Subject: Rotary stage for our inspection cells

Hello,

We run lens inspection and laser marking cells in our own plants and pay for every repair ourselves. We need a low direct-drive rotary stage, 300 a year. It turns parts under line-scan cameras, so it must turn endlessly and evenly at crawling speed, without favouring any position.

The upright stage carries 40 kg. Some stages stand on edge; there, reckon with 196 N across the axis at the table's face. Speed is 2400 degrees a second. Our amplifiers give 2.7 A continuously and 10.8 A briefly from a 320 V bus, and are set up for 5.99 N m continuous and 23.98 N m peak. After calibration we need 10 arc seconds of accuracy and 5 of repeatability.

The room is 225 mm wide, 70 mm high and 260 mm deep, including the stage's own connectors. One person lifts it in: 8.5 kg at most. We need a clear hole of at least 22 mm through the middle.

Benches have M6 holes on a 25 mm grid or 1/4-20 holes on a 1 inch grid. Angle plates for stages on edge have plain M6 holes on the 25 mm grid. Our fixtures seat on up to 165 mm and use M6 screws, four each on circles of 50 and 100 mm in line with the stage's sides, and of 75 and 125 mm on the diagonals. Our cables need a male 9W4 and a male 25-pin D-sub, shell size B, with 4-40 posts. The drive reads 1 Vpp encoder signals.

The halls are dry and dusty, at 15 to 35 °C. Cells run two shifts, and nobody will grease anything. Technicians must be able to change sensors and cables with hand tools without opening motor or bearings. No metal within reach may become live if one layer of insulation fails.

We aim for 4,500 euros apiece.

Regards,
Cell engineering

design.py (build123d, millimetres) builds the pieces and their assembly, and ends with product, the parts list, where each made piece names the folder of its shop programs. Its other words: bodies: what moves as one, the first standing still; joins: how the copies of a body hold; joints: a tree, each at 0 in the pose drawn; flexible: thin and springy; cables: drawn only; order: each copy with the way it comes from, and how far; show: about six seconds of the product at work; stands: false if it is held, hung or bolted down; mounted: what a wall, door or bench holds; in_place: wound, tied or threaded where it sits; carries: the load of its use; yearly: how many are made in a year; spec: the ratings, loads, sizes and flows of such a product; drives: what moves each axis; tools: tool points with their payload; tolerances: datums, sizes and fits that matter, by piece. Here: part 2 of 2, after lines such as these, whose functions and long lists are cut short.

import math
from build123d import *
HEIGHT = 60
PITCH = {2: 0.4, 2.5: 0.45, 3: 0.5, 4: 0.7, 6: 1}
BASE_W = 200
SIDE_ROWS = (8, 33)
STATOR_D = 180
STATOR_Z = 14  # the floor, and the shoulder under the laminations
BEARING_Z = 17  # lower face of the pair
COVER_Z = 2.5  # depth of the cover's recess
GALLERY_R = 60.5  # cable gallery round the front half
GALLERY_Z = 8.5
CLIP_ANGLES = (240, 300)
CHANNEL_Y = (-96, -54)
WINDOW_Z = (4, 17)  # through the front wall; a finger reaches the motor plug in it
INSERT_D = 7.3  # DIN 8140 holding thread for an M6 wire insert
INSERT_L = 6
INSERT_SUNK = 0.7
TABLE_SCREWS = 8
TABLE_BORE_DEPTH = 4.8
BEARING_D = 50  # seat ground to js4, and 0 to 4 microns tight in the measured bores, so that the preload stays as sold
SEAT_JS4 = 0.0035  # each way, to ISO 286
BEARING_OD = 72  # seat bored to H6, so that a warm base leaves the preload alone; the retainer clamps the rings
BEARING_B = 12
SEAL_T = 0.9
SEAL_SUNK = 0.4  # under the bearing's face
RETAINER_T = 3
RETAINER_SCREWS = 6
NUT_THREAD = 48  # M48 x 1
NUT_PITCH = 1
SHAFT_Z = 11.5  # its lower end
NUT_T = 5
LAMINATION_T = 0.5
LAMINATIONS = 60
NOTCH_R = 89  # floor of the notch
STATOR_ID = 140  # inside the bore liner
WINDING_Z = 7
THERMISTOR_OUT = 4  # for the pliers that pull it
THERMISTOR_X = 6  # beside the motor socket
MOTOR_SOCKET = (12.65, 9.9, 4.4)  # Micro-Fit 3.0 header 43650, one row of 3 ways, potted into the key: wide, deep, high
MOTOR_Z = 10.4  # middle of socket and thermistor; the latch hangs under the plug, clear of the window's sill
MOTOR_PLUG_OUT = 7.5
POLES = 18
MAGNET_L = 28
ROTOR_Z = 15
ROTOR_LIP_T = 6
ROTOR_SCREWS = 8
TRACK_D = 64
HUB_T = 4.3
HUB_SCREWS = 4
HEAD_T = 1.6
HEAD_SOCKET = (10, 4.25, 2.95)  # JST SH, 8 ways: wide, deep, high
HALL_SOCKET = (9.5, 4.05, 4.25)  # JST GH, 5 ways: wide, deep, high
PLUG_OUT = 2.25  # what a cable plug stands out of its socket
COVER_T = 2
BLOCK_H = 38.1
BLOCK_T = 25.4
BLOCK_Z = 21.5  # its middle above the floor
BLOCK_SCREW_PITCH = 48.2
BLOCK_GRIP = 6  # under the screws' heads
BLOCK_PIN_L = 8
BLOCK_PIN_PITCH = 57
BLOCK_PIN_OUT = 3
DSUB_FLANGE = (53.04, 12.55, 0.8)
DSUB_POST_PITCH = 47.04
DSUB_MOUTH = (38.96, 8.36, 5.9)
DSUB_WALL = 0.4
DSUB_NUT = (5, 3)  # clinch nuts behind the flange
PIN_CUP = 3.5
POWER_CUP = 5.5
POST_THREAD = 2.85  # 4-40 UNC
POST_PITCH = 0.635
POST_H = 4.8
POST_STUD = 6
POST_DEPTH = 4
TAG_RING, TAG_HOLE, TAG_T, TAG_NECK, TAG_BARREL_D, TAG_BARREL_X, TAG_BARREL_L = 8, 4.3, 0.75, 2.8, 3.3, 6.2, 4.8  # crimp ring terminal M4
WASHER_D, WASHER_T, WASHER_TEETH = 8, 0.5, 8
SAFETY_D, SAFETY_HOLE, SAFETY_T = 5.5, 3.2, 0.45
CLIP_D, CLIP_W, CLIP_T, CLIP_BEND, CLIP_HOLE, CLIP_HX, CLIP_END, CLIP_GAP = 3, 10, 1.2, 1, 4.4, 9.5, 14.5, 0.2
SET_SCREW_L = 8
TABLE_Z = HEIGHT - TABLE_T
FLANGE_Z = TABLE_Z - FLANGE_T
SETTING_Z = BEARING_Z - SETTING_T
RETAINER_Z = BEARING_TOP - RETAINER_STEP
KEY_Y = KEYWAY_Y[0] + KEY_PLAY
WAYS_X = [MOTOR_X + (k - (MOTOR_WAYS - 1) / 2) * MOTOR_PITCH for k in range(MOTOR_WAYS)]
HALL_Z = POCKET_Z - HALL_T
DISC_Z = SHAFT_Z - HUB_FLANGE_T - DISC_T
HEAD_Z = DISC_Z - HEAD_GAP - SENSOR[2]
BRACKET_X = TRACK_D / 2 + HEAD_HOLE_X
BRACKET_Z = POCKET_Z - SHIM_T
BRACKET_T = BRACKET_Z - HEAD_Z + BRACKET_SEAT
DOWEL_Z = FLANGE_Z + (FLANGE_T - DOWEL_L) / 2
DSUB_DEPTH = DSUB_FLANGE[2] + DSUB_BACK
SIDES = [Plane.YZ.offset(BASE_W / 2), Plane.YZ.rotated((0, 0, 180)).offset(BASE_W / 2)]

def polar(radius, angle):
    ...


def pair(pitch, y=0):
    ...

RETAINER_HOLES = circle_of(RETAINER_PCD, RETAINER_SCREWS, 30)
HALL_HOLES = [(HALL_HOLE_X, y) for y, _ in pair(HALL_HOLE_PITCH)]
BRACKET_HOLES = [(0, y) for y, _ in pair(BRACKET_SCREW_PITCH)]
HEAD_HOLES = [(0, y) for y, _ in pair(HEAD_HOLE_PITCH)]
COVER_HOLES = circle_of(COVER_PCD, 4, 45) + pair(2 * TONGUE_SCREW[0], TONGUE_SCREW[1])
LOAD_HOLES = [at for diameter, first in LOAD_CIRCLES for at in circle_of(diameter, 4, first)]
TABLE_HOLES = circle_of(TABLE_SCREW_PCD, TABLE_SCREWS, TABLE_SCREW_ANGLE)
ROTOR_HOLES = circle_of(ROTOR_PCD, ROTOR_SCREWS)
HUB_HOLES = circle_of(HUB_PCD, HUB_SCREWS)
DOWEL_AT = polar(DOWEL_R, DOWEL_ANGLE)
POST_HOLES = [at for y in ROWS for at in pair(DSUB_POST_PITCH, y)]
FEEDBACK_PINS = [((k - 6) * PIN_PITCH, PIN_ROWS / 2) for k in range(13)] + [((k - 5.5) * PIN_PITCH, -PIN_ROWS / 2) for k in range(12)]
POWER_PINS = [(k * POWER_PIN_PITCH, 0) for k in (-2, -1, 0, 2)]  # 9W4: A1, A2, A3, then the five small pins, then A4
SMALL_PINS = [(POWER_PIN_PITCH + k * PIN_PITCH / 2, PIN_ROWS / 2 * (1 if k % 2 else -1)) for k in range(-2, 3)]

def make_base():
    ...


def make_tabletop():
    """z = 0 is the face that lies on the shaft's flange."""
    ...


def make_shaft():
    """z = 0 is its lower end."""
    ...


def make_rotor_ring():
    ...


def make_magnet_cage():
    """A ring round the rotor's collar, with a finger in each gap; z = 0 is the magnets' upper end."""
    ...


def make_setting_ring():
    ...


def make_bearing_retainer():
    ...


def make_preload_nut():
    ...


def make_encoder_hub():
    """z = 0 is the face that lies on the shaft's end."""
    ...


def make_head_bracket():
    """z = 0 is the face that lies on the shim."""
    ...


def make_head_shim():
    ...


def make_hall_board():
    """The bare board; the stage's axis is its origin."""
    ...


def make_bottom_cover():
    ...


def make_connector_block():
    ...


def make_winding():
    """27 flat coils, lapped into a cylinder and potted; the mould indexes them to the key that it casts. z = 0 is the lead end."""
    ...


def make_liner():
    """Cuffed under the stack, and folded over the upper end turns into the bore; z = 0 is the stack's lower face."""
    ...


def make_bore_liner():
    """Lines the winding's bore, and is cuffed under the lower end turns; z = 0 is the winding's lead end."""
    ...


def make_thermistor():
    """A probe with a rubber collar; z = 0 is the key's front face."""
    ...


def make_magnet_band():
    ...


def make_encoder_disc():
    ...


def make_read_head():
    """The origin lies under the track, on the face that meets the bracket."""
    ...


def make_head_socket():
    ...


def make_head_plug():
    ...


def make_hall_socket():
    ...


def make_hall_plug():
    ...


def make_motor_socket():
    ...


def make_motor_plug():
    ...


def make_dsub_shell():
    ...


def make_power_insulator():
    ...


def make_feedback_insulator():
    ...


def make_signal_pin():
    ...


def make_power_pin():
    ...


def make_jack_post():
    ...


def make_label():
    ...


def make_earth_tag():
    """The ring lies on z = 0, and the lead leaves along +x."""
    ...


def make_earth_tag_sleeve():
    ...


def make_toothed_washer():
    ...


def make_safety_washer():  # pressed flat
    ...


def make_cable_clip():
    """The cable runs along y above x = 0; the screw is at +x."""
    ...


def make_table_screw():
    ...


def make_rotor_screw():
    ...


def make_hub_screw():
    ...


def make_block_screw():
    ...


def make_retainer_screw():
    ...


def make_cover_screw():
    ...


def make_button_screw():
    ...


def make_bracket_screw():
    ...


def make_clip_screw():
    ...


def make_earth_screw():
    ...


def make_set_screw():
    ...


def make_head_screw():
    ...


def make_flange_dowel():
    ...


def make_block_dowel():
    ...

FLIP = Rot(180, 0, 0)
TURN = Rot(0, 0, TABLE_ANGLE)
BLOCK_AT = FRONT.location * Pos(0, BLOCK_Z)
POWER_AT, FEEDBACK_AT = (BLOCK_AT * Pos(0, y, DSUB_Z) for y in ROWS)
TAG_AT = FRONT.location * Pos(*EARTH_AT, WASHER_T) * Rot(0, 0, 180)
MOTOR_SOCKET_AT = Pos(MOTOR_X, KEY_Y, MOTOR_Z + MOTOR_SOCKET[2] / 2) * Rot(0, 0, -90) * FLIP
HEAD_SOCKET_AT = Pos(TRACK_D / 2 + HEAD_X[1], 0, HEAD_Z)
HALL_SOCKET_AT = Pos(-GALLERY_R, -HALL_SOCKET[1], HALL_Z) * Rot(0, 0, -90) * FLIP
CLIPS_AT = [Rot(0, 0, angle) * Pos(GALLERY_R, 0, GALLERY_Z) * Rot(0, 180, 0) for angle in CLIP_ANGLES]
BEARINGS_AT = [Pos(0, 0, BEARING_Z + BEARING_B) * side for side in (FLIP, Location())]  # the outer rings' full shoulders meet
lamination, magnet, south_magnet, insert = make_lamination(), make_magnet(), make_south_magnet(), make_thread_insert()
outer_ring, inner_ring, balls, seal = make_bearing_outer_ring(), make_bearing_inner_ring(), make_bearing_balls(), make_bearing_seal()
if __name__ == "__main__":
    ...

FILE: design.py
    shell, signal_pin, power_pin, post, clip = make_dsub_shell(), make_signal_pin(), make_power_pin(), make_jack_post(), make_cable_clip()
    table_screw, rotor_screw, hub_screw, block_screw = make_table_screw(), make_rotor_screw(), make_hub_screw(), make_block_screw()
    retainer_screw, cover_screw, board_screw, bracket_screw = make_retainer_screw(), make_cover_screw(), make_button_screw(), make_bracket_screw()
    clip_screw, set_screw, head_screw, block_dowel = make_clip_screw(), make_set_screw(), make_head_screw(), make_block_dowel()
    safety_washer = make_safety_washer()
    assembly = Compound(children=[
        Location() * make_base(),  # Base-1
        *[Location((0, 0, STATOR_Z + k * LAMINATION_T), 90) * lamination for k in range(LAMINATIONS)],  # Lamination
        Location((0, 0, STATOR_Z)) * make_liner(),  # Liner-1
        Location((0, 0, WINDING_Z)) * make_winding(),  # Stator winding-1
        Location((0, 0, WINDING_Z)) * make_bore_liner(),  # Bore liner-1
        Location((THERMISTOR_X, KEY_Y, MOTOR_Z), (90, 0, 0)) * make_thermistor(),  # Thermistor-1
        MOTOR_SOCKET_AT * make_motor_socket(),  # Motor socket-1
        MOTOR_SOCKET_AT * make_motor_plug(),  # Motor plug-1
        *[side.location * Pos(0, SIDE_ROWS[1], NOTCH_R + SET_SCREW_L - BASE_W / 2) * set_screw for side in SIDES],  # Stator set screw
        Location((0, 0, HALL_Z), 180) * make_hall_board(),  # Hall board-1
        HALL_SOCKET_AT * make_hall_socket(),  # Hall socket-1
        HALL_SOCKET_AT * make_hall_plug(),  # Hall plug-1
        *[Pos(-x, y, HALL_Z) * FLIP * board_screw for x, y in HALL_HOLES],  # Board screw
        Location((0, 0, SETTING_Z)) * make_setting_ring(),  # Setting ring-1
        *[place * outer_ring for place in BEARINGS_AT],  # Bearing outer ring
        *[place * balls for place in BEARINGS_AT],  # Bearing balls
        *[place * inner_ring for place in BEARINGS_AT],  # Bearing inner ring
        *[place * Pos(0, 0, z) * seal for place in BEARINGS_AT for z in (SEAL_SUNK, BEARING_B - SEAL_SUNK - SEAL_T)],  # Bearing seal
        Location((0, 0, RETAINER_Z)) * make_bearing_retainer(),  # Bearing retainer-1
        *[Location((x, y, RETAINER_Z + RETAINER_T)) * retainer_screw for x, y in RETAINER_HOLES],  # Retainer screw
        TURN * Pos(0, 0, SHAFT_Z) * make_shaft(),  # Shaft-1
        TURN * Pos(*DOWEL_AT, DOWEL_Z) * make_flange_dowel(),  # Flange dowel-1
        TURN * Pos(0, 0, ROTOR_Z) * make_rotor_ring(),  # Rotor ring-1
        TURN * Pos(0, 0, ROTOR_Z + MAGNET_L) * make_magnet_cage(),  # Magnet cage-1
        *[TURN * Location((0, 0, ROTOR_Z), k * 360 / POLES) * magnet for k in range(0, POLES, 2)],  # Magnet
        *[TURN * Location((0, 0, ROTOR_Z), k * 360 / POLES) * south_magnet for k in range(1, POLES, 2)],  # South magnet
        TURN * Pos(0, 0, ROTOR_Z) * make_magnet_band(),  # Magnet band-1
        *[TURN * Pos(x, y, FLANGE_Z - ROTOR_LIP_T) * FLIP * rotor_screw for x, y in ROTOR_HOLES],  # Rotor screw
        TURN * Pos(0, 0, BEARING_Z - NUT_T) * make_preload_nut(),  # Preload nut-1
        TURN * Pos(0, 0, SHAFT_Z) * make_encoder_hub(),  # Encoder hub-1
        TURN * Pos(0, 0, DISC_Z) * make_encoder_disc(),  # Encoder disc-1
        *[TURN * Pos(x, y, SHAFT_Z - HUB_T) * FLIP * hub_screw for x, y in HUB_HOLES],  # Hub screw
        Location((BRACKET_X, 0, BRACKET_Z)) * make_head_shim(),  # Head shim-1
        Location((BRACKET_X, 0, BRACKET_Z)) * make_head_bracket(),  # Head bracket-1
        Location((TRACK_D / 2, 0, HEAD_Z)) * make_read_head(),  # Read head-1
        HEAD_SOCKET_AT * make_head_socket(),  # Head socket-1
        HEAD_SOCKET_AT * make_head_plug(),  # Head plug-1
        *[Pos(BRACKET_X, y, HEAD_Z - HEAD_T) * FLIP * head_screw for _, y in HEAD_HOLES],  # Head screw
        *[Pos(BRACKET_X, y, BRACKET_Z - BRACKET_T) * FLIP * bracket_screw for _, y in BRACKET_HOLES],  # Bracket screw
        *[place * clip for place in CLIPS_AT],  # Cable clip
        *[place * Pos(CLIP_HX, 0, 2 * CLIP_T + CLIP_GAP) * clip_screw for place in CLIPS_AT],  # Clip screw
        TAG_AT * Pos(0, 0, -WASHER_T) * make_toothed_washer(),  # Toothed washer-1
        TAG_AT * make_earth_tag(),  # Earth tag-1
        TAG_AT * make_earth_tag_sleeve(),  # Earth tag sleeve-1
        TAG_AT * Pos(0, 0, TAG_T) * make_earth_screw(),  # Earth screw-1
        *[BLOCK_AT * Pos(x, y, BLOCK_PIN_OUT - BLOCK_PIN_L) * block_dowel for x, y in pair(BLOCK_PIN_PITCH)],  # Block dowel
        BLOCK_AT * make_connector_block(),  # Connector block-1
        *[BLOCK_AT * Pos(x, y, BLOCK_GRIP) * safety_washer for x, y in pair(BLOCK_SCREW_PITCH)],  # Safety washer
        *[BLOCK_AT * Pos(x, y, BLOCK_GRIP + SAFETY_T) * block_screw for x, y in pair(BLOCK_SCREW_PITCH)],  # Block screw
        POWER_AT * shell,  # Power plug shell-1
        POWER_AT * make_power_insulator(),  # Power plug insulator-1
        *[POWER_AT * Pos(x, y) * power_pin for x, y in POWER_PINS],  # Power plug contact
        *[POWER_AT * Pos(x, y) * signal_pin for x, y in SMALL_PINS],  # Power plug pin
        FEEDBACK_AT * shell,  # Feedback plug shell-1
        FEEDBACK_AT * make_feedback_insulator(),  # Feedback plug insulator-1
        *[FEEDBACK_AT * Pos(x, y) * signal_pin for x, y in FEEDBACK_PINS],  # Feedback plug pin
        *[BLOCK_AT * Pos(x, y, BLOCK_T) * post for x, y in POST_HOLES],  # Jack post
        Location((0, -(BASE_W + BLOCK_T) / 2, BLOCK_Z + BLOCK_H / 2)) * make_label(),  # Label-1
        Location((0, 0, COVER_Z - COVER_T)) * make_bottom_cover(),  # Bottom cover-1
        *[Pos(x, y, COVER_Z - COVER_T) * FLIP * cover_screw for x, y in COVER_HOLES],  # Cover screw
        TURN * Pos(0, 0, TABLE_Z) * make_tabletop(),  # Tabletop-1
        *[TURN * Pos(x, y, HEIGHT - INSERT_SUNK) * insert for x, y in LOAD_HOLES],  # Thread insert
        *[TURN * Pos(x, y, HEIGHT - TABLE_BORE_DEPTH) * table_screw for x, y in TABLE_HOLES],  # Table screw
    ])


# ======== Product
UP, DOWN, OUT, IN, LEFT, RIGHT = [0, 0, 1], [0, 0, -1], [0, -1, 0], [0, 1, 0], [-1, 0, 0], [1, 0, 0]
BEARING = "angular contact ball bearing 71910 AC P4, 50 x 72 x 12, 25 degrees, 12.7 kN, non-contact seals, greased for life, matched back to back with 320 N preload"
MAGNET = "neodymium arc magnet N42SH, R69 x R63.55 x 28, 17 degrees, magnetised radially"
TAG = "crimp ring terminal M4, red, 0.5-1.5 mm2"
HEAD = "optical encoder read head, reflective, 20 micron pitch, 1 Vpp with index, 5 V 60 mA"
POWER_PLUG = "D-sub 9W4 male panel plug, shell B, 20 A contacts, 4-40 clinch nuts"
FEEDBACK_PLUG = "D-sub 25-pin male panel plug, solder cups, 5 A, 4-40 clinch nuts"
BLACK_ANODISED = "#14161e anodised aluminium"
CABLE_Z = 5.1  # under the end turns
CABLE_X = 13  # each signal cable from the channel's middle
JACKET_OUT = 8  # jacket and shield reach so far into the block
CABLE_D, LEAD_D, CORE_D = CLIP_D, 1.6, 0.7  # jacketed cable, AWG 20 lead, AWG 28 core
LEAD_BEND, CORE_BEND = 5.5, 4
LOOP_SHIFT = 2.2  # a service loop's two ends lie side by side
LOOP_LEAN = 0.6  # share of its sideways run that a lead makes in the first bend
EARTH_TURN_X, EARTH_RUN = -19, (10.5, 37.7)  # the earth lead's hairpin, and its way back: out from the base, and height


def copies(name, count):
    return [f"{name}-{k + 1}" for k in range(count)]


def thread(male, diameter, pitch, start, end, at=(0, 0)):
    return {"male": male, "d": diameter, "pitch": pitch, "from": [*at, start], "to": [*at, end]}


def cable(diameter, finish, *points):
    return {"d": diameter, "finish": finish, "through": [["base", list(at), list(way)] for at, way in points]}


def cup(plug, pin, length):
    """The rear end of a contact."""
    return tuple((plug * Pos(*pin, -DSUB_DEPTH - length)).position)


def looped(way, x, radius, quarters):
    """From a way of the motor plug up into a service loop between the two D-subs, which ends at x."""
    entry, riser = x + LOOP_SHIFT, MOTOR_TAIL.Y - LEAD_BEND
    points = [((way, MOTOR_TAIL.Y, MOTOR_TAIL.Z), OUT), ((way + LOOP_LEAN * (entry - way), riser, MOTOR_TAIL.Z + LEAD_BEND), ((entry - way) / 2, 0, LEAD_BEND))]
    for k in range(quarters + 1):
        c, s = polar(1, 90 * k)
        points.append(((entry - LOOP_SHIFT * k / quarters, riser - radius * (1 - c), BLOCK_Z + radius * s), (0, -s, c)))
    return points


def phase_lead(way, pin, finish):
    x, y, z = cup(POWER_AT, pin, POWER_CUP)
    riser = MOTOR_TAIL.Y - LEAD_BEND
    return cable(LEAD_D, finish, *looped(way, x, LEAD_BEND, 4), ((x, riser, z - LEAD_BEND), UP), ((x, riser - LEAD_BEND, z), OUT), ((x, y, z), OUT))


def thermistor_lead(way, number):
    x, y, z = cup(FEEDBACK_AT, FEEDBACK_PINS[number - 1], PIN_CUP)
    down = MOTOR_TAIL.Y - LEAD_BEND - 2 * CORE_BEND
    return cable(CORE_D, "red plastic", ((way, KEY_Y - THERMISTOR_OUT, MOTOR_Z), OUT), *looped(way, x, CORE_BEND, 6), ((x, down, z + down - y), DOWN), ((x, y, z), OUT))


def earth_lead():
    """From the tag's barrel along the base's face, back under the block's roof, and down to A4."""
    x, y, z = cup(POWER_AT, POWER_PINS[3], POWER_CUP)
    out, back = Vector(EARTH_TURN_X, TAG_TAIL.Y, TAG_TAIL.Z), Vector(EARTH_TURN_X, -BASE_W / 2 - EARTH_RUN[0], EARTH_RUN[1])
    return cable(LEAD_D, "green plastic", (TAG_TAIL, LEFT), (out, LEFT), ((out + back) / 2 - (LEAD_BEND, 0, 0), back - out), (back, RIGHT),
                 ((x - 4 * LEAD_BEND, back.Y, back.Z), RIGHT), ((x - LEAD_BEND, y + LEAD_BEND, z), RIGHT), ((x, y, z), OUT))


def jacket_end(side):
    return side * CABLE_X, -BASE_W / 2 - JACKET_OUT, WINDOW_Z[0] + CABLE_D


def gallery_way(side):
    """From the gallery on that side through its clip, under the end turns, and over the window's sill into the block."""
    z, sill = GALLERY_Z - CLIP_T - CLIP_D / 2, WINDOW_Z[0] + CABLE_D / 2 + 0.1
    clip = CLIP_ANGLES[side > 0]
    round_it = [((*polar(GALLERY_R, angle), z), (*polar(1, angle - side * 90), 0)) for angle in (clip + side * 30, clip, clip - side * 8)]
    along = [((side * CABLE_X, y, height), OUT) for y, height in ((-STATOR_ID / 2, CABLE_Z), (-STATOR_D / 2, CABLE_Z), (CHANNEL_Y[0], sill))]
    return [*round_it, *along, (jacket_end(side), OUT)]


def shell_edge(plug, x, side):
    """A place to solder on the rear rim of a plug's shell, above or below."""
    return tuple((plug * Pos(x, side * (DSUB_MOUTH[1] / 2 + DSUB_WALL), -DSUB_DEPTH)).position)


def cores(start, pins):
    """Single cores from a jacket to their solder cups, by pin number and colour."""
    return [cable(CORE_D, f"{colour} plastic", (start, OUT), (cup(FEEDBACK_AT, FEEDBACK_PINS[number - 1], PIN_CUP), OUT)) for number, colour in pins.items()]


HEAD_TAIL = (HEAD_SOCKET_AT * Pos(PLUG_OUT, 0, HEAD_SOCKET[2] / 2)).position
HALL_TAIL = (HALL_SOCKET_AT * Pos(PLUG_OUT, 0, HALL_SOCKET[2] / 2)).position
MOTOR_TAIL = (MOTOR_SOCKET_AT * Pos(MOTOR_PLUG_OUT, 0, MOTOR_SOCKET[2] / 2)).position
TAG_TAIL = (TAG_AT * Pos(TAG_BARREL_X + TAG_BARREL_L, 0, TAG_BARREL_D / 2)).position
STACK, MAGNETS = copies("Lamination", LAMINATIONS), copies("Magnet", POLES // 2) + copies("South magnet", POLES // 2)
POWER_CONTACTS = copies("Power plug contact", len(POWER_PINS)) + copies("Power plug pin", len(SMALL_PINS))
FEEDBACK_CONTACTS = copies("Feedback plug pin", len(FEEDBACK_PINS))

product = {
    "name": "Direct-drive rotary stage, 200 mm",
    "yearly": 300,
    "pieces": {
        "Base": {"folder": "base", "material": "aluminium 6061-T6", "finish": BLACK_ANODISED},
        "Tabletop": {"folder": "tabletop", "material": "aluminium 6061-T6", "finish": "#55534b hard anodised aluminium"},
        "Shaft": {"folder": "shaft", "material": "steel C45", "finish": "blackened steel", "threads": [thread(True, NUT_THREAD, NUT_PITCH, 0, BEARING_Z - SHAFT_Z)]},
        "Rotor ring": {"folder": "rotor_ring", "material": "mild steel S235", "finish": "nickel"},
        "Magnet cage": {"folder": "magnet_cage", "material": "PA12", "finish": "white plastic"},
        "Setting ring": {"folder": "setting_ring", "material": "steel C45", "finish": "ground steel"},
        "Bearing retainer": {"folder": "bearing_retainer", "material": "steel C45", "finish": "blackened steel"},
        "Preload nut": {"folder": "preload_nut", "material": "steel C45", "finish": "blackened steel", "threads": [thread(False, NUT_THREAD, NUT_PITCH, 0, NUT_T)]},
        "Encoder hub": {"folder": "encoder_hub", "material": "aluminium 6061-T6", "finish": BLACK_ANODISED},
        "Head bracket": {"folder": "head_bracket", "material": "aluminium 6061-T6", "finish": "anodised aluminium"},
        "Head shim": {"folder": "head_shim", "material": "stainless steel 304", "finish": "stainless steel"},
        "Lamination": {"folder": "lamination", "material": "electrical steel M400-50A", "finish": "steel"},
        "Hall board": {"folder": "hall_board", "material": "FR4", "finish": "green plastic"},
        "Bottom cover": {"folder": "bottom_cover", "material": "aluminium 5052-H32", "finish": BLACK_ANODISED},
        "Connector block": {"folder": "connector_block", "material": "aluminium 6061-T6", "finish": BLACK_ANODISED},
        "Stator winding": {"bought": "slotless torque motor winding 173 x 44, bore 140.6, vacuum potted with a key and a blind hole for the thermistor, three phases, 18 poles, 320 V 2.7 A, 6 N m", "material": "copper, potted", "finish": "copper", "grams": 880},
        "Liner": {"bought": "polyimide insulating liner 0.25, three layers, 4 kV, cuffed at both ends", "material": "polyimide", "finish": "#c8801e plastic", "grams": 10},
        "Bore liner": {"bought": "polyimide insulating liner 0.25, three layers, 4 kV, cuffed at one end", "material": "polyimide", "finish": "#c8801e plastic", "grams": 10},
        "Motor socket": {"bought": "Micro-Fit 3.0 header, one row, 3 ways, keyed, 600 V 8.5 A", "material": "lcp", "finish": "black plastic", "grams": 0.6},
        "Motor plug": {"bought": "Micro-Fit 3.0 cable plug, one row, 3 ways, keyed, crimp contacts, 600 V 8.5 A", "material": "pbt", "finish": "black plastic", "grams": 0.6},
        "Thermistor": {"bought": "PTC motor thermistor 100 C, DIN 44081, in a closed glass-epoxy tube 3 x 23.4 with a silicone collar, 3 kV", "material": "ceramic in glass-epoxy", "finish": "red plastic", "grams": 0.4},
        "Magnet": {"bought": f"{MAGNET}, north outside", "material": "neodymium", "finish": "nickel", "grams": 22.5},
        "South magnet": {"bought": f"{MAGNET}, south outside", "material": "neodymium", "finish": "nickel", "grams": 22.5},
        "Magnet band": {"bought": "aramid roving and epoxy, wound 0.3 thick and 28 wide", "material": "aramid", "finish": "#c9b23c plastic", "grams": 5, "flexible": True},
        "Bearing outer ring": {"bought": BEARING, "material": "bearing steel", "finish": "ground steel", "grams": 56},
        "Bearing inner ring": {"bought": BEARING, "material": "bearing steel", "finish": "ground steel", "grams": 48},
        "Bearing balls": {"bought": BEARING, "material": "steel balls in a phenolic cage", "finish": "steel", "grams": 28},
        "Bearing seal": {"bought": BEARING, "material": "NBR on a steel ring", "finish": "black rubber", "grams": 2},
        "Encoder disc": {"bought": "encoder disc 68 x 48 x 1.5, chrome on glass, 10000 lines and index", "material": "glass", "finish": "chrome", "grams": 7},
        "Read head": {"bought": HEAD, "material": "glass-epoxy board", "finish": "green plastic", "grams": 1.5},
        "Head socket": {"bought": HEAD, "material": "pa6", "finish": "white plastic", "grams": 0.2},
        "Head plug": {"bought": "JST SH cable plug, 8 ways, keyed", "material": "pbt", "finish": "white plastic", "grams": 0.1},
        "Hall socket": {"bought": "JST GH board socket SM05B, 5 ways, keyed", "material": "pa6", "finish": "white plastic", "grams": 0.2},
        "Hall plug": {"bought": "JST GH cable plug, 5 ways, keyed", "material": "pbt", "finish": "white plastic", "grams": 0.1},
        "Power plug shell": {"bought": POWER_PLUG, "material": "steel, tinned", "finish": "tin", "grams": 6,
                             "threads": [thread(False, POST_THREAD, POST_PITCH, 0, -DSUB_FLANGE[2] - DSUB_NUT[1], at) for at in pair(DSUB_POST_PITCH)]},
        "Power plug insulator": {"bought": POWER_PLUG, "material": "pbt", "finish": "black plastic", "grams": 2},
        "Power plug contact": {"bought": POWER_PLUG, "material": "brass", "finish": "gold", "grams": 1.2},
        "Power plug pin": {"bought": POWER_PLUG, "material": "brass", "finish": "gold", "grams": 0.1},
        "Feedback plug shell": {"bought": FEEDBACK_PLUG, "material": "steel, tinned", "finish": "tin", "grams": 6,
                                "threads": [thread(False, POST_THREAD, POST_PITCH, 0, -DSUB_FLANGE[2] - DSUB_NUT[1], at) for at in pair(DSUB_POST_PITCH)]},
        "Feedback plug insulator": {"bought": FEEDBACK_PLUG, "material": "pbt", "finish": "#e6dcc0 plastic", "grams": 2},
        "Feedback plug pin": {"bought": FEEDBACK_PLUG, "material": "brass", "finish": "gold", "grams": 0.1},
        "Jack post": {"bought": "D-sub hexagon jack post 4-40, 4.8 long", "material": "steel", "finish": "zinc steel", "grams": 0.8,
                      "threads": [thread(True, POST_THREAD, POST_PITCH, 0, -POST_STUD), thread(False, POST_THREAD, POST_PITCH, POST_H, POST_H - POST_DEPTH)]},
        "Label": {"bought": "blank self-adhesive polyester label 50.8 x 12.7", "material": "PET", "finish": "white plastic", "grams": 0.1},
        "Thread insert": {"bought": "wire thread insert M6 x 6, DIN 8140", "material": "stainless steel 304", "finish": "stainless steel", "grams": 0.5,
                          "threads": [thread(True, INSERT_D, PITCH[6], 0, -INSERT_L), thread(False, 6, PITCH[6], 0, -INSERT_L)]},
        "Earth tag": {"bought": TAG, "material": "copper, tinned", "finish": "tin", "grams": 0.56},
        "Earth tag sleeve": {"bought": TAG, "material": "pvc", "finish": "red plastic", "grams": 0.08},
        "Toothed washer": {"bought": "toothed lock washer M4, DIN 6797 A", "material": "spring steel", "finish": "zinc steel", "grams": 0.1},
        "Safety washer": {"bought": "serrated safety washer S 3, 3.2 x 5.5 x 0.45", "material": "spring steel", "finish": "blackened steel", "grams": 0.05},
        "Cable clip": {"bought": "nylon P-clip 3 mm, 10 wide, M4, black", "material": "pa6", "finish": "black plastic", "grams": 0.5, "flexible": True},
        "Table screw": {"bought": "ISO4762 M4x12", "finish": "stainless steel"},
        "Rotor screw": {"bought": "ISO4762 M4x10"},
        "Hub screw": {"bought": "ISO4762 M3x10"},
        "Block screw": {"bought": "ISO4762 M3x12", "finish": "blackened steel"},
        "Retainer screw": {"bought": "ISO10642 M3x10"},
        "Cover screw": {"bought": "ISO10642 M2.5x8", "finish": "stainless steel"},
        "Board screw": {"bought": "ISO7380 M3x6"},
        "Earth screw": {"bought": "ISO7380 M4x8", "finish": "zinc steel"},
        "Bracket screw": {"bought": "ISO7380 M3x12"},
        "Clip screw": {"bought": "ISO7380 M4x8"},
        "Head screw": {"bought": "ISO7045 M2x6"},
        "Stator set screw": {"bought": "ISO4026 M4x8", "finish": "blackened steel"},
        "Flange dowel": {"bought": "ISO2338 4x12"},
        "Block dowel": {"bought": "ISO2338 2.5x8"},
    },
    "bodies": {
        "base": ["Base-1"],  # with the balls and their cages, which orbit at under half the table's speed
        "table": ["Shaft-1", "Flange dowel-1", "Rotor ring-1", "Magnet cage-1", *MAGNETS, "Magnet band-1", *copies("Rotor screw", ROTOR_SCREWS), *copies("Bearing inner ring", 2),
                  "Preload nut-1", "Encoder hub-1", "Encoder disc-1", *copies("Hub screw", HUB_SCREWS), "Tabletop-1",
                  *copies("Thread insert", len(LOAD_HOLES)), *copies("Table screw", TABLE_SCREWS)],
    },
    "joins": [
        *[[lower, upper, "glue"] for lower, upper in zip(STACK, STACK[1:])],  # bonding varnish
        *[[sheet, "Base-1", "glue"] for sheet in STACK],
        *[["Liner-1", sheet, "glue"] for sheet in STACK],
        ["Stator winding-1", "Liner-1", "glue"], ["Bore liner-1", "Liner-1", "glue"],
        *[[name, "Stator winding-1", "glue"] for name in ("Bore liner-1", "Motor socket-1")],
        ["Thermistor-1", "Stator winding-1", "press"],  # by its rubber collar
        *[[name, "Rotor ring-1", "glue"] for name in ("Magnet cage-1", *MAGNETS)],
        *[["Magnet band-1", name, "glue"] for name in MAGNETS],
        ["Flange dowel-1", "Shaft-1", "press"], *[[name, "Base-1", "press"] for name in copies("Block dowel", 2)],
        # Thread locker of medium strength on all that turns, and on the two set screws
        *[[name, "Shaft-1", "glue"] for name in ("Preload nut-1", *copies("Rotor screw", ROTOR_SCREWS), *copies("Hub screw", HUB_SCREWS), *copies("Table screw", TABLE_SCREWS))],
        *[[name, "Base-1", "glue"] for name in copies("Stator set screw", 2)],
        ["Encoder disc-1", "Encoder hub-1", "glue"], ["Label-1", "Connector block-1", "glue"],
        ["Hall socket-1", "Hall board-1", "solder"], ["Head plug-1", "Head socket-1", "press"], ["Motor plug-1", "Motor socket-1", "snap"],
        ["Hall plug-1", "Hall socket-1", "press"],  # this plug also has a latch
        *[[f"{plug} plug insulator-1", f"{plug} plug shell-1", "crimp"] for plug in ("Power", "Feedback")],
        *[[name, "Power plug insulator-1", "press"] for name in POWER_CONTACTS],  # the four large ones snap in with a clip
        *[[name, "Feedback plug insulator-1", "press"] for name in FEEDBACK_CONTACTS],
    ],
    "joints": [{"name": "rotation", "type": "hinge", "on": "base", "moves": "table", "at": [0, 0, BEARING_Z + BEARING_B], "axis": UP}],
    "drives": [{"joint": "rotation", "by": ["Stator winding-1", "Magnet-1"], "rated": 5.99, "peak": 23.98, "speed": 2400, "brake": False}],
    "tools": [{"on": "Tabletop-1", "at": [0, 0, HEIGHT], "payload_kg": 40}],
    # Motor rail: external amplifier with the fuses and the current limit, 320 V bus, 2.7 A continuous and 10.8 A peak.
    #   Power plug A1, A2, A3 by AWG 20 leads, 66 long, to ways 1 to 3 of the motor plug; the socket's tails are welded to phases A, B, C in the potting
    # Earth: A4 by one AWG 20 lead, longer than the phases, to the crimped tag on the base's own M4 screw
    #   The block is bonded through its safety washers, and both shells lie on its bare inner face.
    #   Table and 5 V circuits are kept from the winding by its potting and the two liners, tested at 3 kV.
    # 5 V rail: the same drive, 100 mA, through the feedback plug
    #   Read head, 60 mA: shielded eight-core cable; 5 V 13, common 25, sine 10 and 22, cosine 11 and 23, index 12 and 24; its drain wire ends on the shell.
    #   Hall board, 20 mA: shielded five-core cable; 5 V 14, common 15, Hall A, B, C 16, 17, 18; its drain wire ends on the shell.
    #   Thermistor: its own two leads to pins 8 and 9, for the drive's over-temperature input; its tube and the potting round its hole keep it from the winding.
    # No brake, fan or stop button on the stage: the drive's stop circuit takes the torque away, and the table coasts.
    "cables": [
        *[phase_lead(way, pin, f"{colour} plastic") for way, pin, colour in zip(WAYS_X, POWER_PINS, ("black", "red", "white"))],
        earth_lead(),
        *[cable(CORE_D, "tinned", (jacket_end(side), OUT), (shell_edge(FEEDBACK_AT, side * CABLE_X, -1), OUT)) for side in (1, -1)],
        cable(CABLE_D, "black rubber", (HEAD_TAIL, (1, 0, 0)), ((GALLERY_R + 1, HEAD_TAIL.X - GALLERY_R - 1, HEAD_TAIL.Z - 1), OUT), *gallery_way(1)),
        cable(CABLE_D, "grey plastic", (HALL_TAIL, OUT), *gallery_way(-1)),
        *cores(jacket_end(1), {10: "blue", 11: "yellow", 12: "violet", 13: "red", 22: "white", 23: "green", 24: "grey", 25: "black"}),
        *cores(jacket_end(-1), {14: "red", 15: "black", 16: "blue", 17: "white", 18: "orange"}),
        *[thermistor_lead(way, number) for way, number in ((THERMISTOR_X - CORE_D, 8), (THERMISTOR_X + CORE_D, 9))],
    ],
    "order": [
        {"put": ["Base-1"]},
        {"group": "stator", "steps": [
            {"put": STACK[:1]}, *[{"put": [sheet], "from": UP, "travel": 5} for sheet in STACK[1:]],
            {"put": ["Liner-1"], "from": DOWN, "travel": 40},
            {"put": ["Stator winding-1"], "from": DOWN, "travel": 50},  # the bonding fixture holds its key square to the stack's notches
            {"put": ["Bore liner-1"], "from": DOWN, "travel": 50},
            {"put": ["Motor socket-1"], "from": OUT, "travel": 15}]},
        {"put": ["@stator"], "from": UP, "travel": 50},  # no lead hangs on it; the key runs down its keyway
        {"put": ["Stator set screw-1"], "from": [1, 0, 0], "travel": 20},
        {"put": ["Stator set screw-2"], "from": [-1, 0, 0], "travel": 20},
        {"put": ["Setting ring-1"], "from": UP, "travel": 45},
        *[{"put": [*[f"Bearing {part}-{k}" for part in ("outer ring", "balls", "inner ring")], f"Bearing seal-{2 * k - 1}", f"Bearing seal-{2 * k}"],
           "from": UP, "travel": 45} for k in (1, 2)],
        {"put": ["Bearing retainer-1"], "from": UP, "travel": 20},
        {"put": copies("Retainer screw", RETAINER_SCREWS), "from": UP, "travel": 25},
        {"group": "rotor", "steps": [
            {"put": ["Shaft-1"]},
            {"put": ["Flange dowel-1"], "from": UP, "travel": 15},
            {"group": "magnet ring", "steps": [
                {"put": ["Rotor ring-1"]},
                {"put": ["Magnet cage-1"], "from": DOWN, "travel": 35},
                *[{"put": copies(name, POLES // 2), "from": DOWN, "travel": 35} for name in ("Magnet", "South magnet")],
                {"put": ["Magnet band-1"], "in_place": "wound"}]},
            {"put": ["@magnet ring"], "from": DOWN, "travel": 45},
            {"put": copies("Rotor screw", ROTOR_SCREWS), "from": DOWN, "travel": 45}]},
        {"put": ["@rotor"], "from": UP, "travel": 50},  # on a guide, with a sleeve under the inner rings
        {"put": ["Preload nut-1"], "from": DOWN, "travel": 25},
        {"put": ["Encoder hub-1"], "from": DOWN, "travel": 20},
        {"put": copies("Hub screw", HUB_SCREWS), "from": DOWN, "travel": 25},
        {"put": ["Encoder disc-1"], "from": DOWN, "travel": 15},  # centred on the turning shaft before the glue sets
        {"group": "head", "steps": [
            {"put": ["Head bracket-1"]},
            {"put": ["Read head-1", "Head socket-1"], "from": DOWN, "travel": 10},
            {"put": copies("Head screw", 2), "from": DOWN, "travel": 12}]},
        {"put": ["Head shim-1"], "from": DOWN, "travel": 20},  # chosen by the measured height of the disc
        {"put": ["@head"], "from": DOWN, "travel": 20},
        {"put": copies("Bracket screw", 2), "from": DOWN, "travel": 25},
        {"group": "hall", "steps": [{"put": ["Hall board-1"]}, {"put": ["Hall socket-1"], "from": DOWN, "travel": 10}]},
        {"put": ["@hall"], "from": DOWN, "travel": 20},
        {"put": copies("Board screw", 2), "from": DOWN, "travel": 20},
        {"put": copies("Block dowel", 2), "from": OUT, "travel": 15},
        # The harness is soldered to both D-subs on the bench, and goes into the block with them; its other ends are three plugs, the thermistor and the earth tag
        {"group": "block", "steps": [
            {"put": ["Connector block-1"]},
            {"put": ["Power plug shell-1", "Power plug insulator-1", *POWER_CONTACTS], "from": IN, "travel": 35},
            {"put": ["Feedback plug shell-1", "Feedback plug insulator-1", *FEEDBACK_CONTACTS], "from": IN, "travel": 35},
            {"put": copies("Jack post", len(POST_HOLES)), "from": OUT, "travel": 15}]},
        # Head and Hall cables are fed through the window; the block waits beside it, 45 off on its service loops, for tag, motor plug and thermistor
        *[{"put": names, "from": OUT, "travel": 20} for names in (["Toothed washer-1"], ["Earth tag-1", "Earth tag sleeve-1"], ["Earth screw-1"], ["Motor plug-1"])],
        {"put": ["Thermistor-1"], "from": OUT, "travel": 25},
        {"put": ["@block"], "from": OUT, "travel": 20},
        {"put": copies("Safety washer", 2), "from": OUT, "travel": 25},
        {"put": copies("Block screw", 2), "from": OUT, "travel": 40},
        {"put": ["Head plug-1"], "path": [[5, 0, 0], [0, 0, -15]]},
        {"put": ["Hall plug-1"], "path": [[0, -5, 0], [0, 0, -15]]},
        {"put": copies("Cable clip", 2), "from": DOWN, "travel": 15},
        {"put": copies("Clip screw", 2), "from": DOWN, "travel": 20},
        {"put": ["Bottom cover-1"], "from": DOWN, "travel": 10},
        {"put": copies("Cover screw", len(COVER_HOLES)), "from": DOWN, "travel": 15},
        {"group": "top", "steps": [{"put": ["Tabletop-1"]}, {"put": copies("Thread insert", len(LOAD_HOLES)), "from": UP, "travel": 12}]},
        {"put": ["@top"], "from": UP, "travel": 20},
        {"put": copies("Table screw", TABLE_SCREWS), "from": UP, "travel": 25},
        {"put": ["Label-1"], "from": UP, "travel": 25},
    ],
    "show": [
        {"move": {"rotation": 90}, "seconds": 0.8}, {"move": {"rotation": 180}, "seconds": 0.8}, {"move": {"rotation": 135}, "seconds": 0.6},
        {"move": {"rotation": 720}, "seconds": 2.4}, {"move": {"rotation": 360}, "seconds": 1.6},
    ],
    "carries": [{"on": ["Tabletop-1"], "newtons": 392}],
    "tolerances": {  # the two bearing seats
        "Shaft": {"features": [{"at": [BEARING_D / 2, 0, BEARING_Z + BEARING_B - SHAFT_Z], "size": [-SEAT_JS4, SEAT_JS4]}]},
        "Base": {"features": [{"at": [BEARING_OD / 2, 0, BEARING_Z + BEARING_B], "size": "H6"}]},
    },
    "stands": False,
    "mounted": ["Base-1"],
    "spec": {
        "grams": 7600,
        "size": [BASE_W, None, HEIGHT],
        "volts": 320,
        "mates": [["Base-1", "holes 150"], ["Tabletop-1", "PCD 50"], ["Tabletop-1", "PCD 75"], ["Tabletop-1", "PCD 100"], ["Tabletop-1", "PCD 125"]],
        "loads": [{"on": "Tabletop-1", "newtons": 196, "way": [1, 0, 0], "at": [0, 0, HEIGHT]}, {"joint": "rotation", "newton_metres": 23.98}],
    },
}
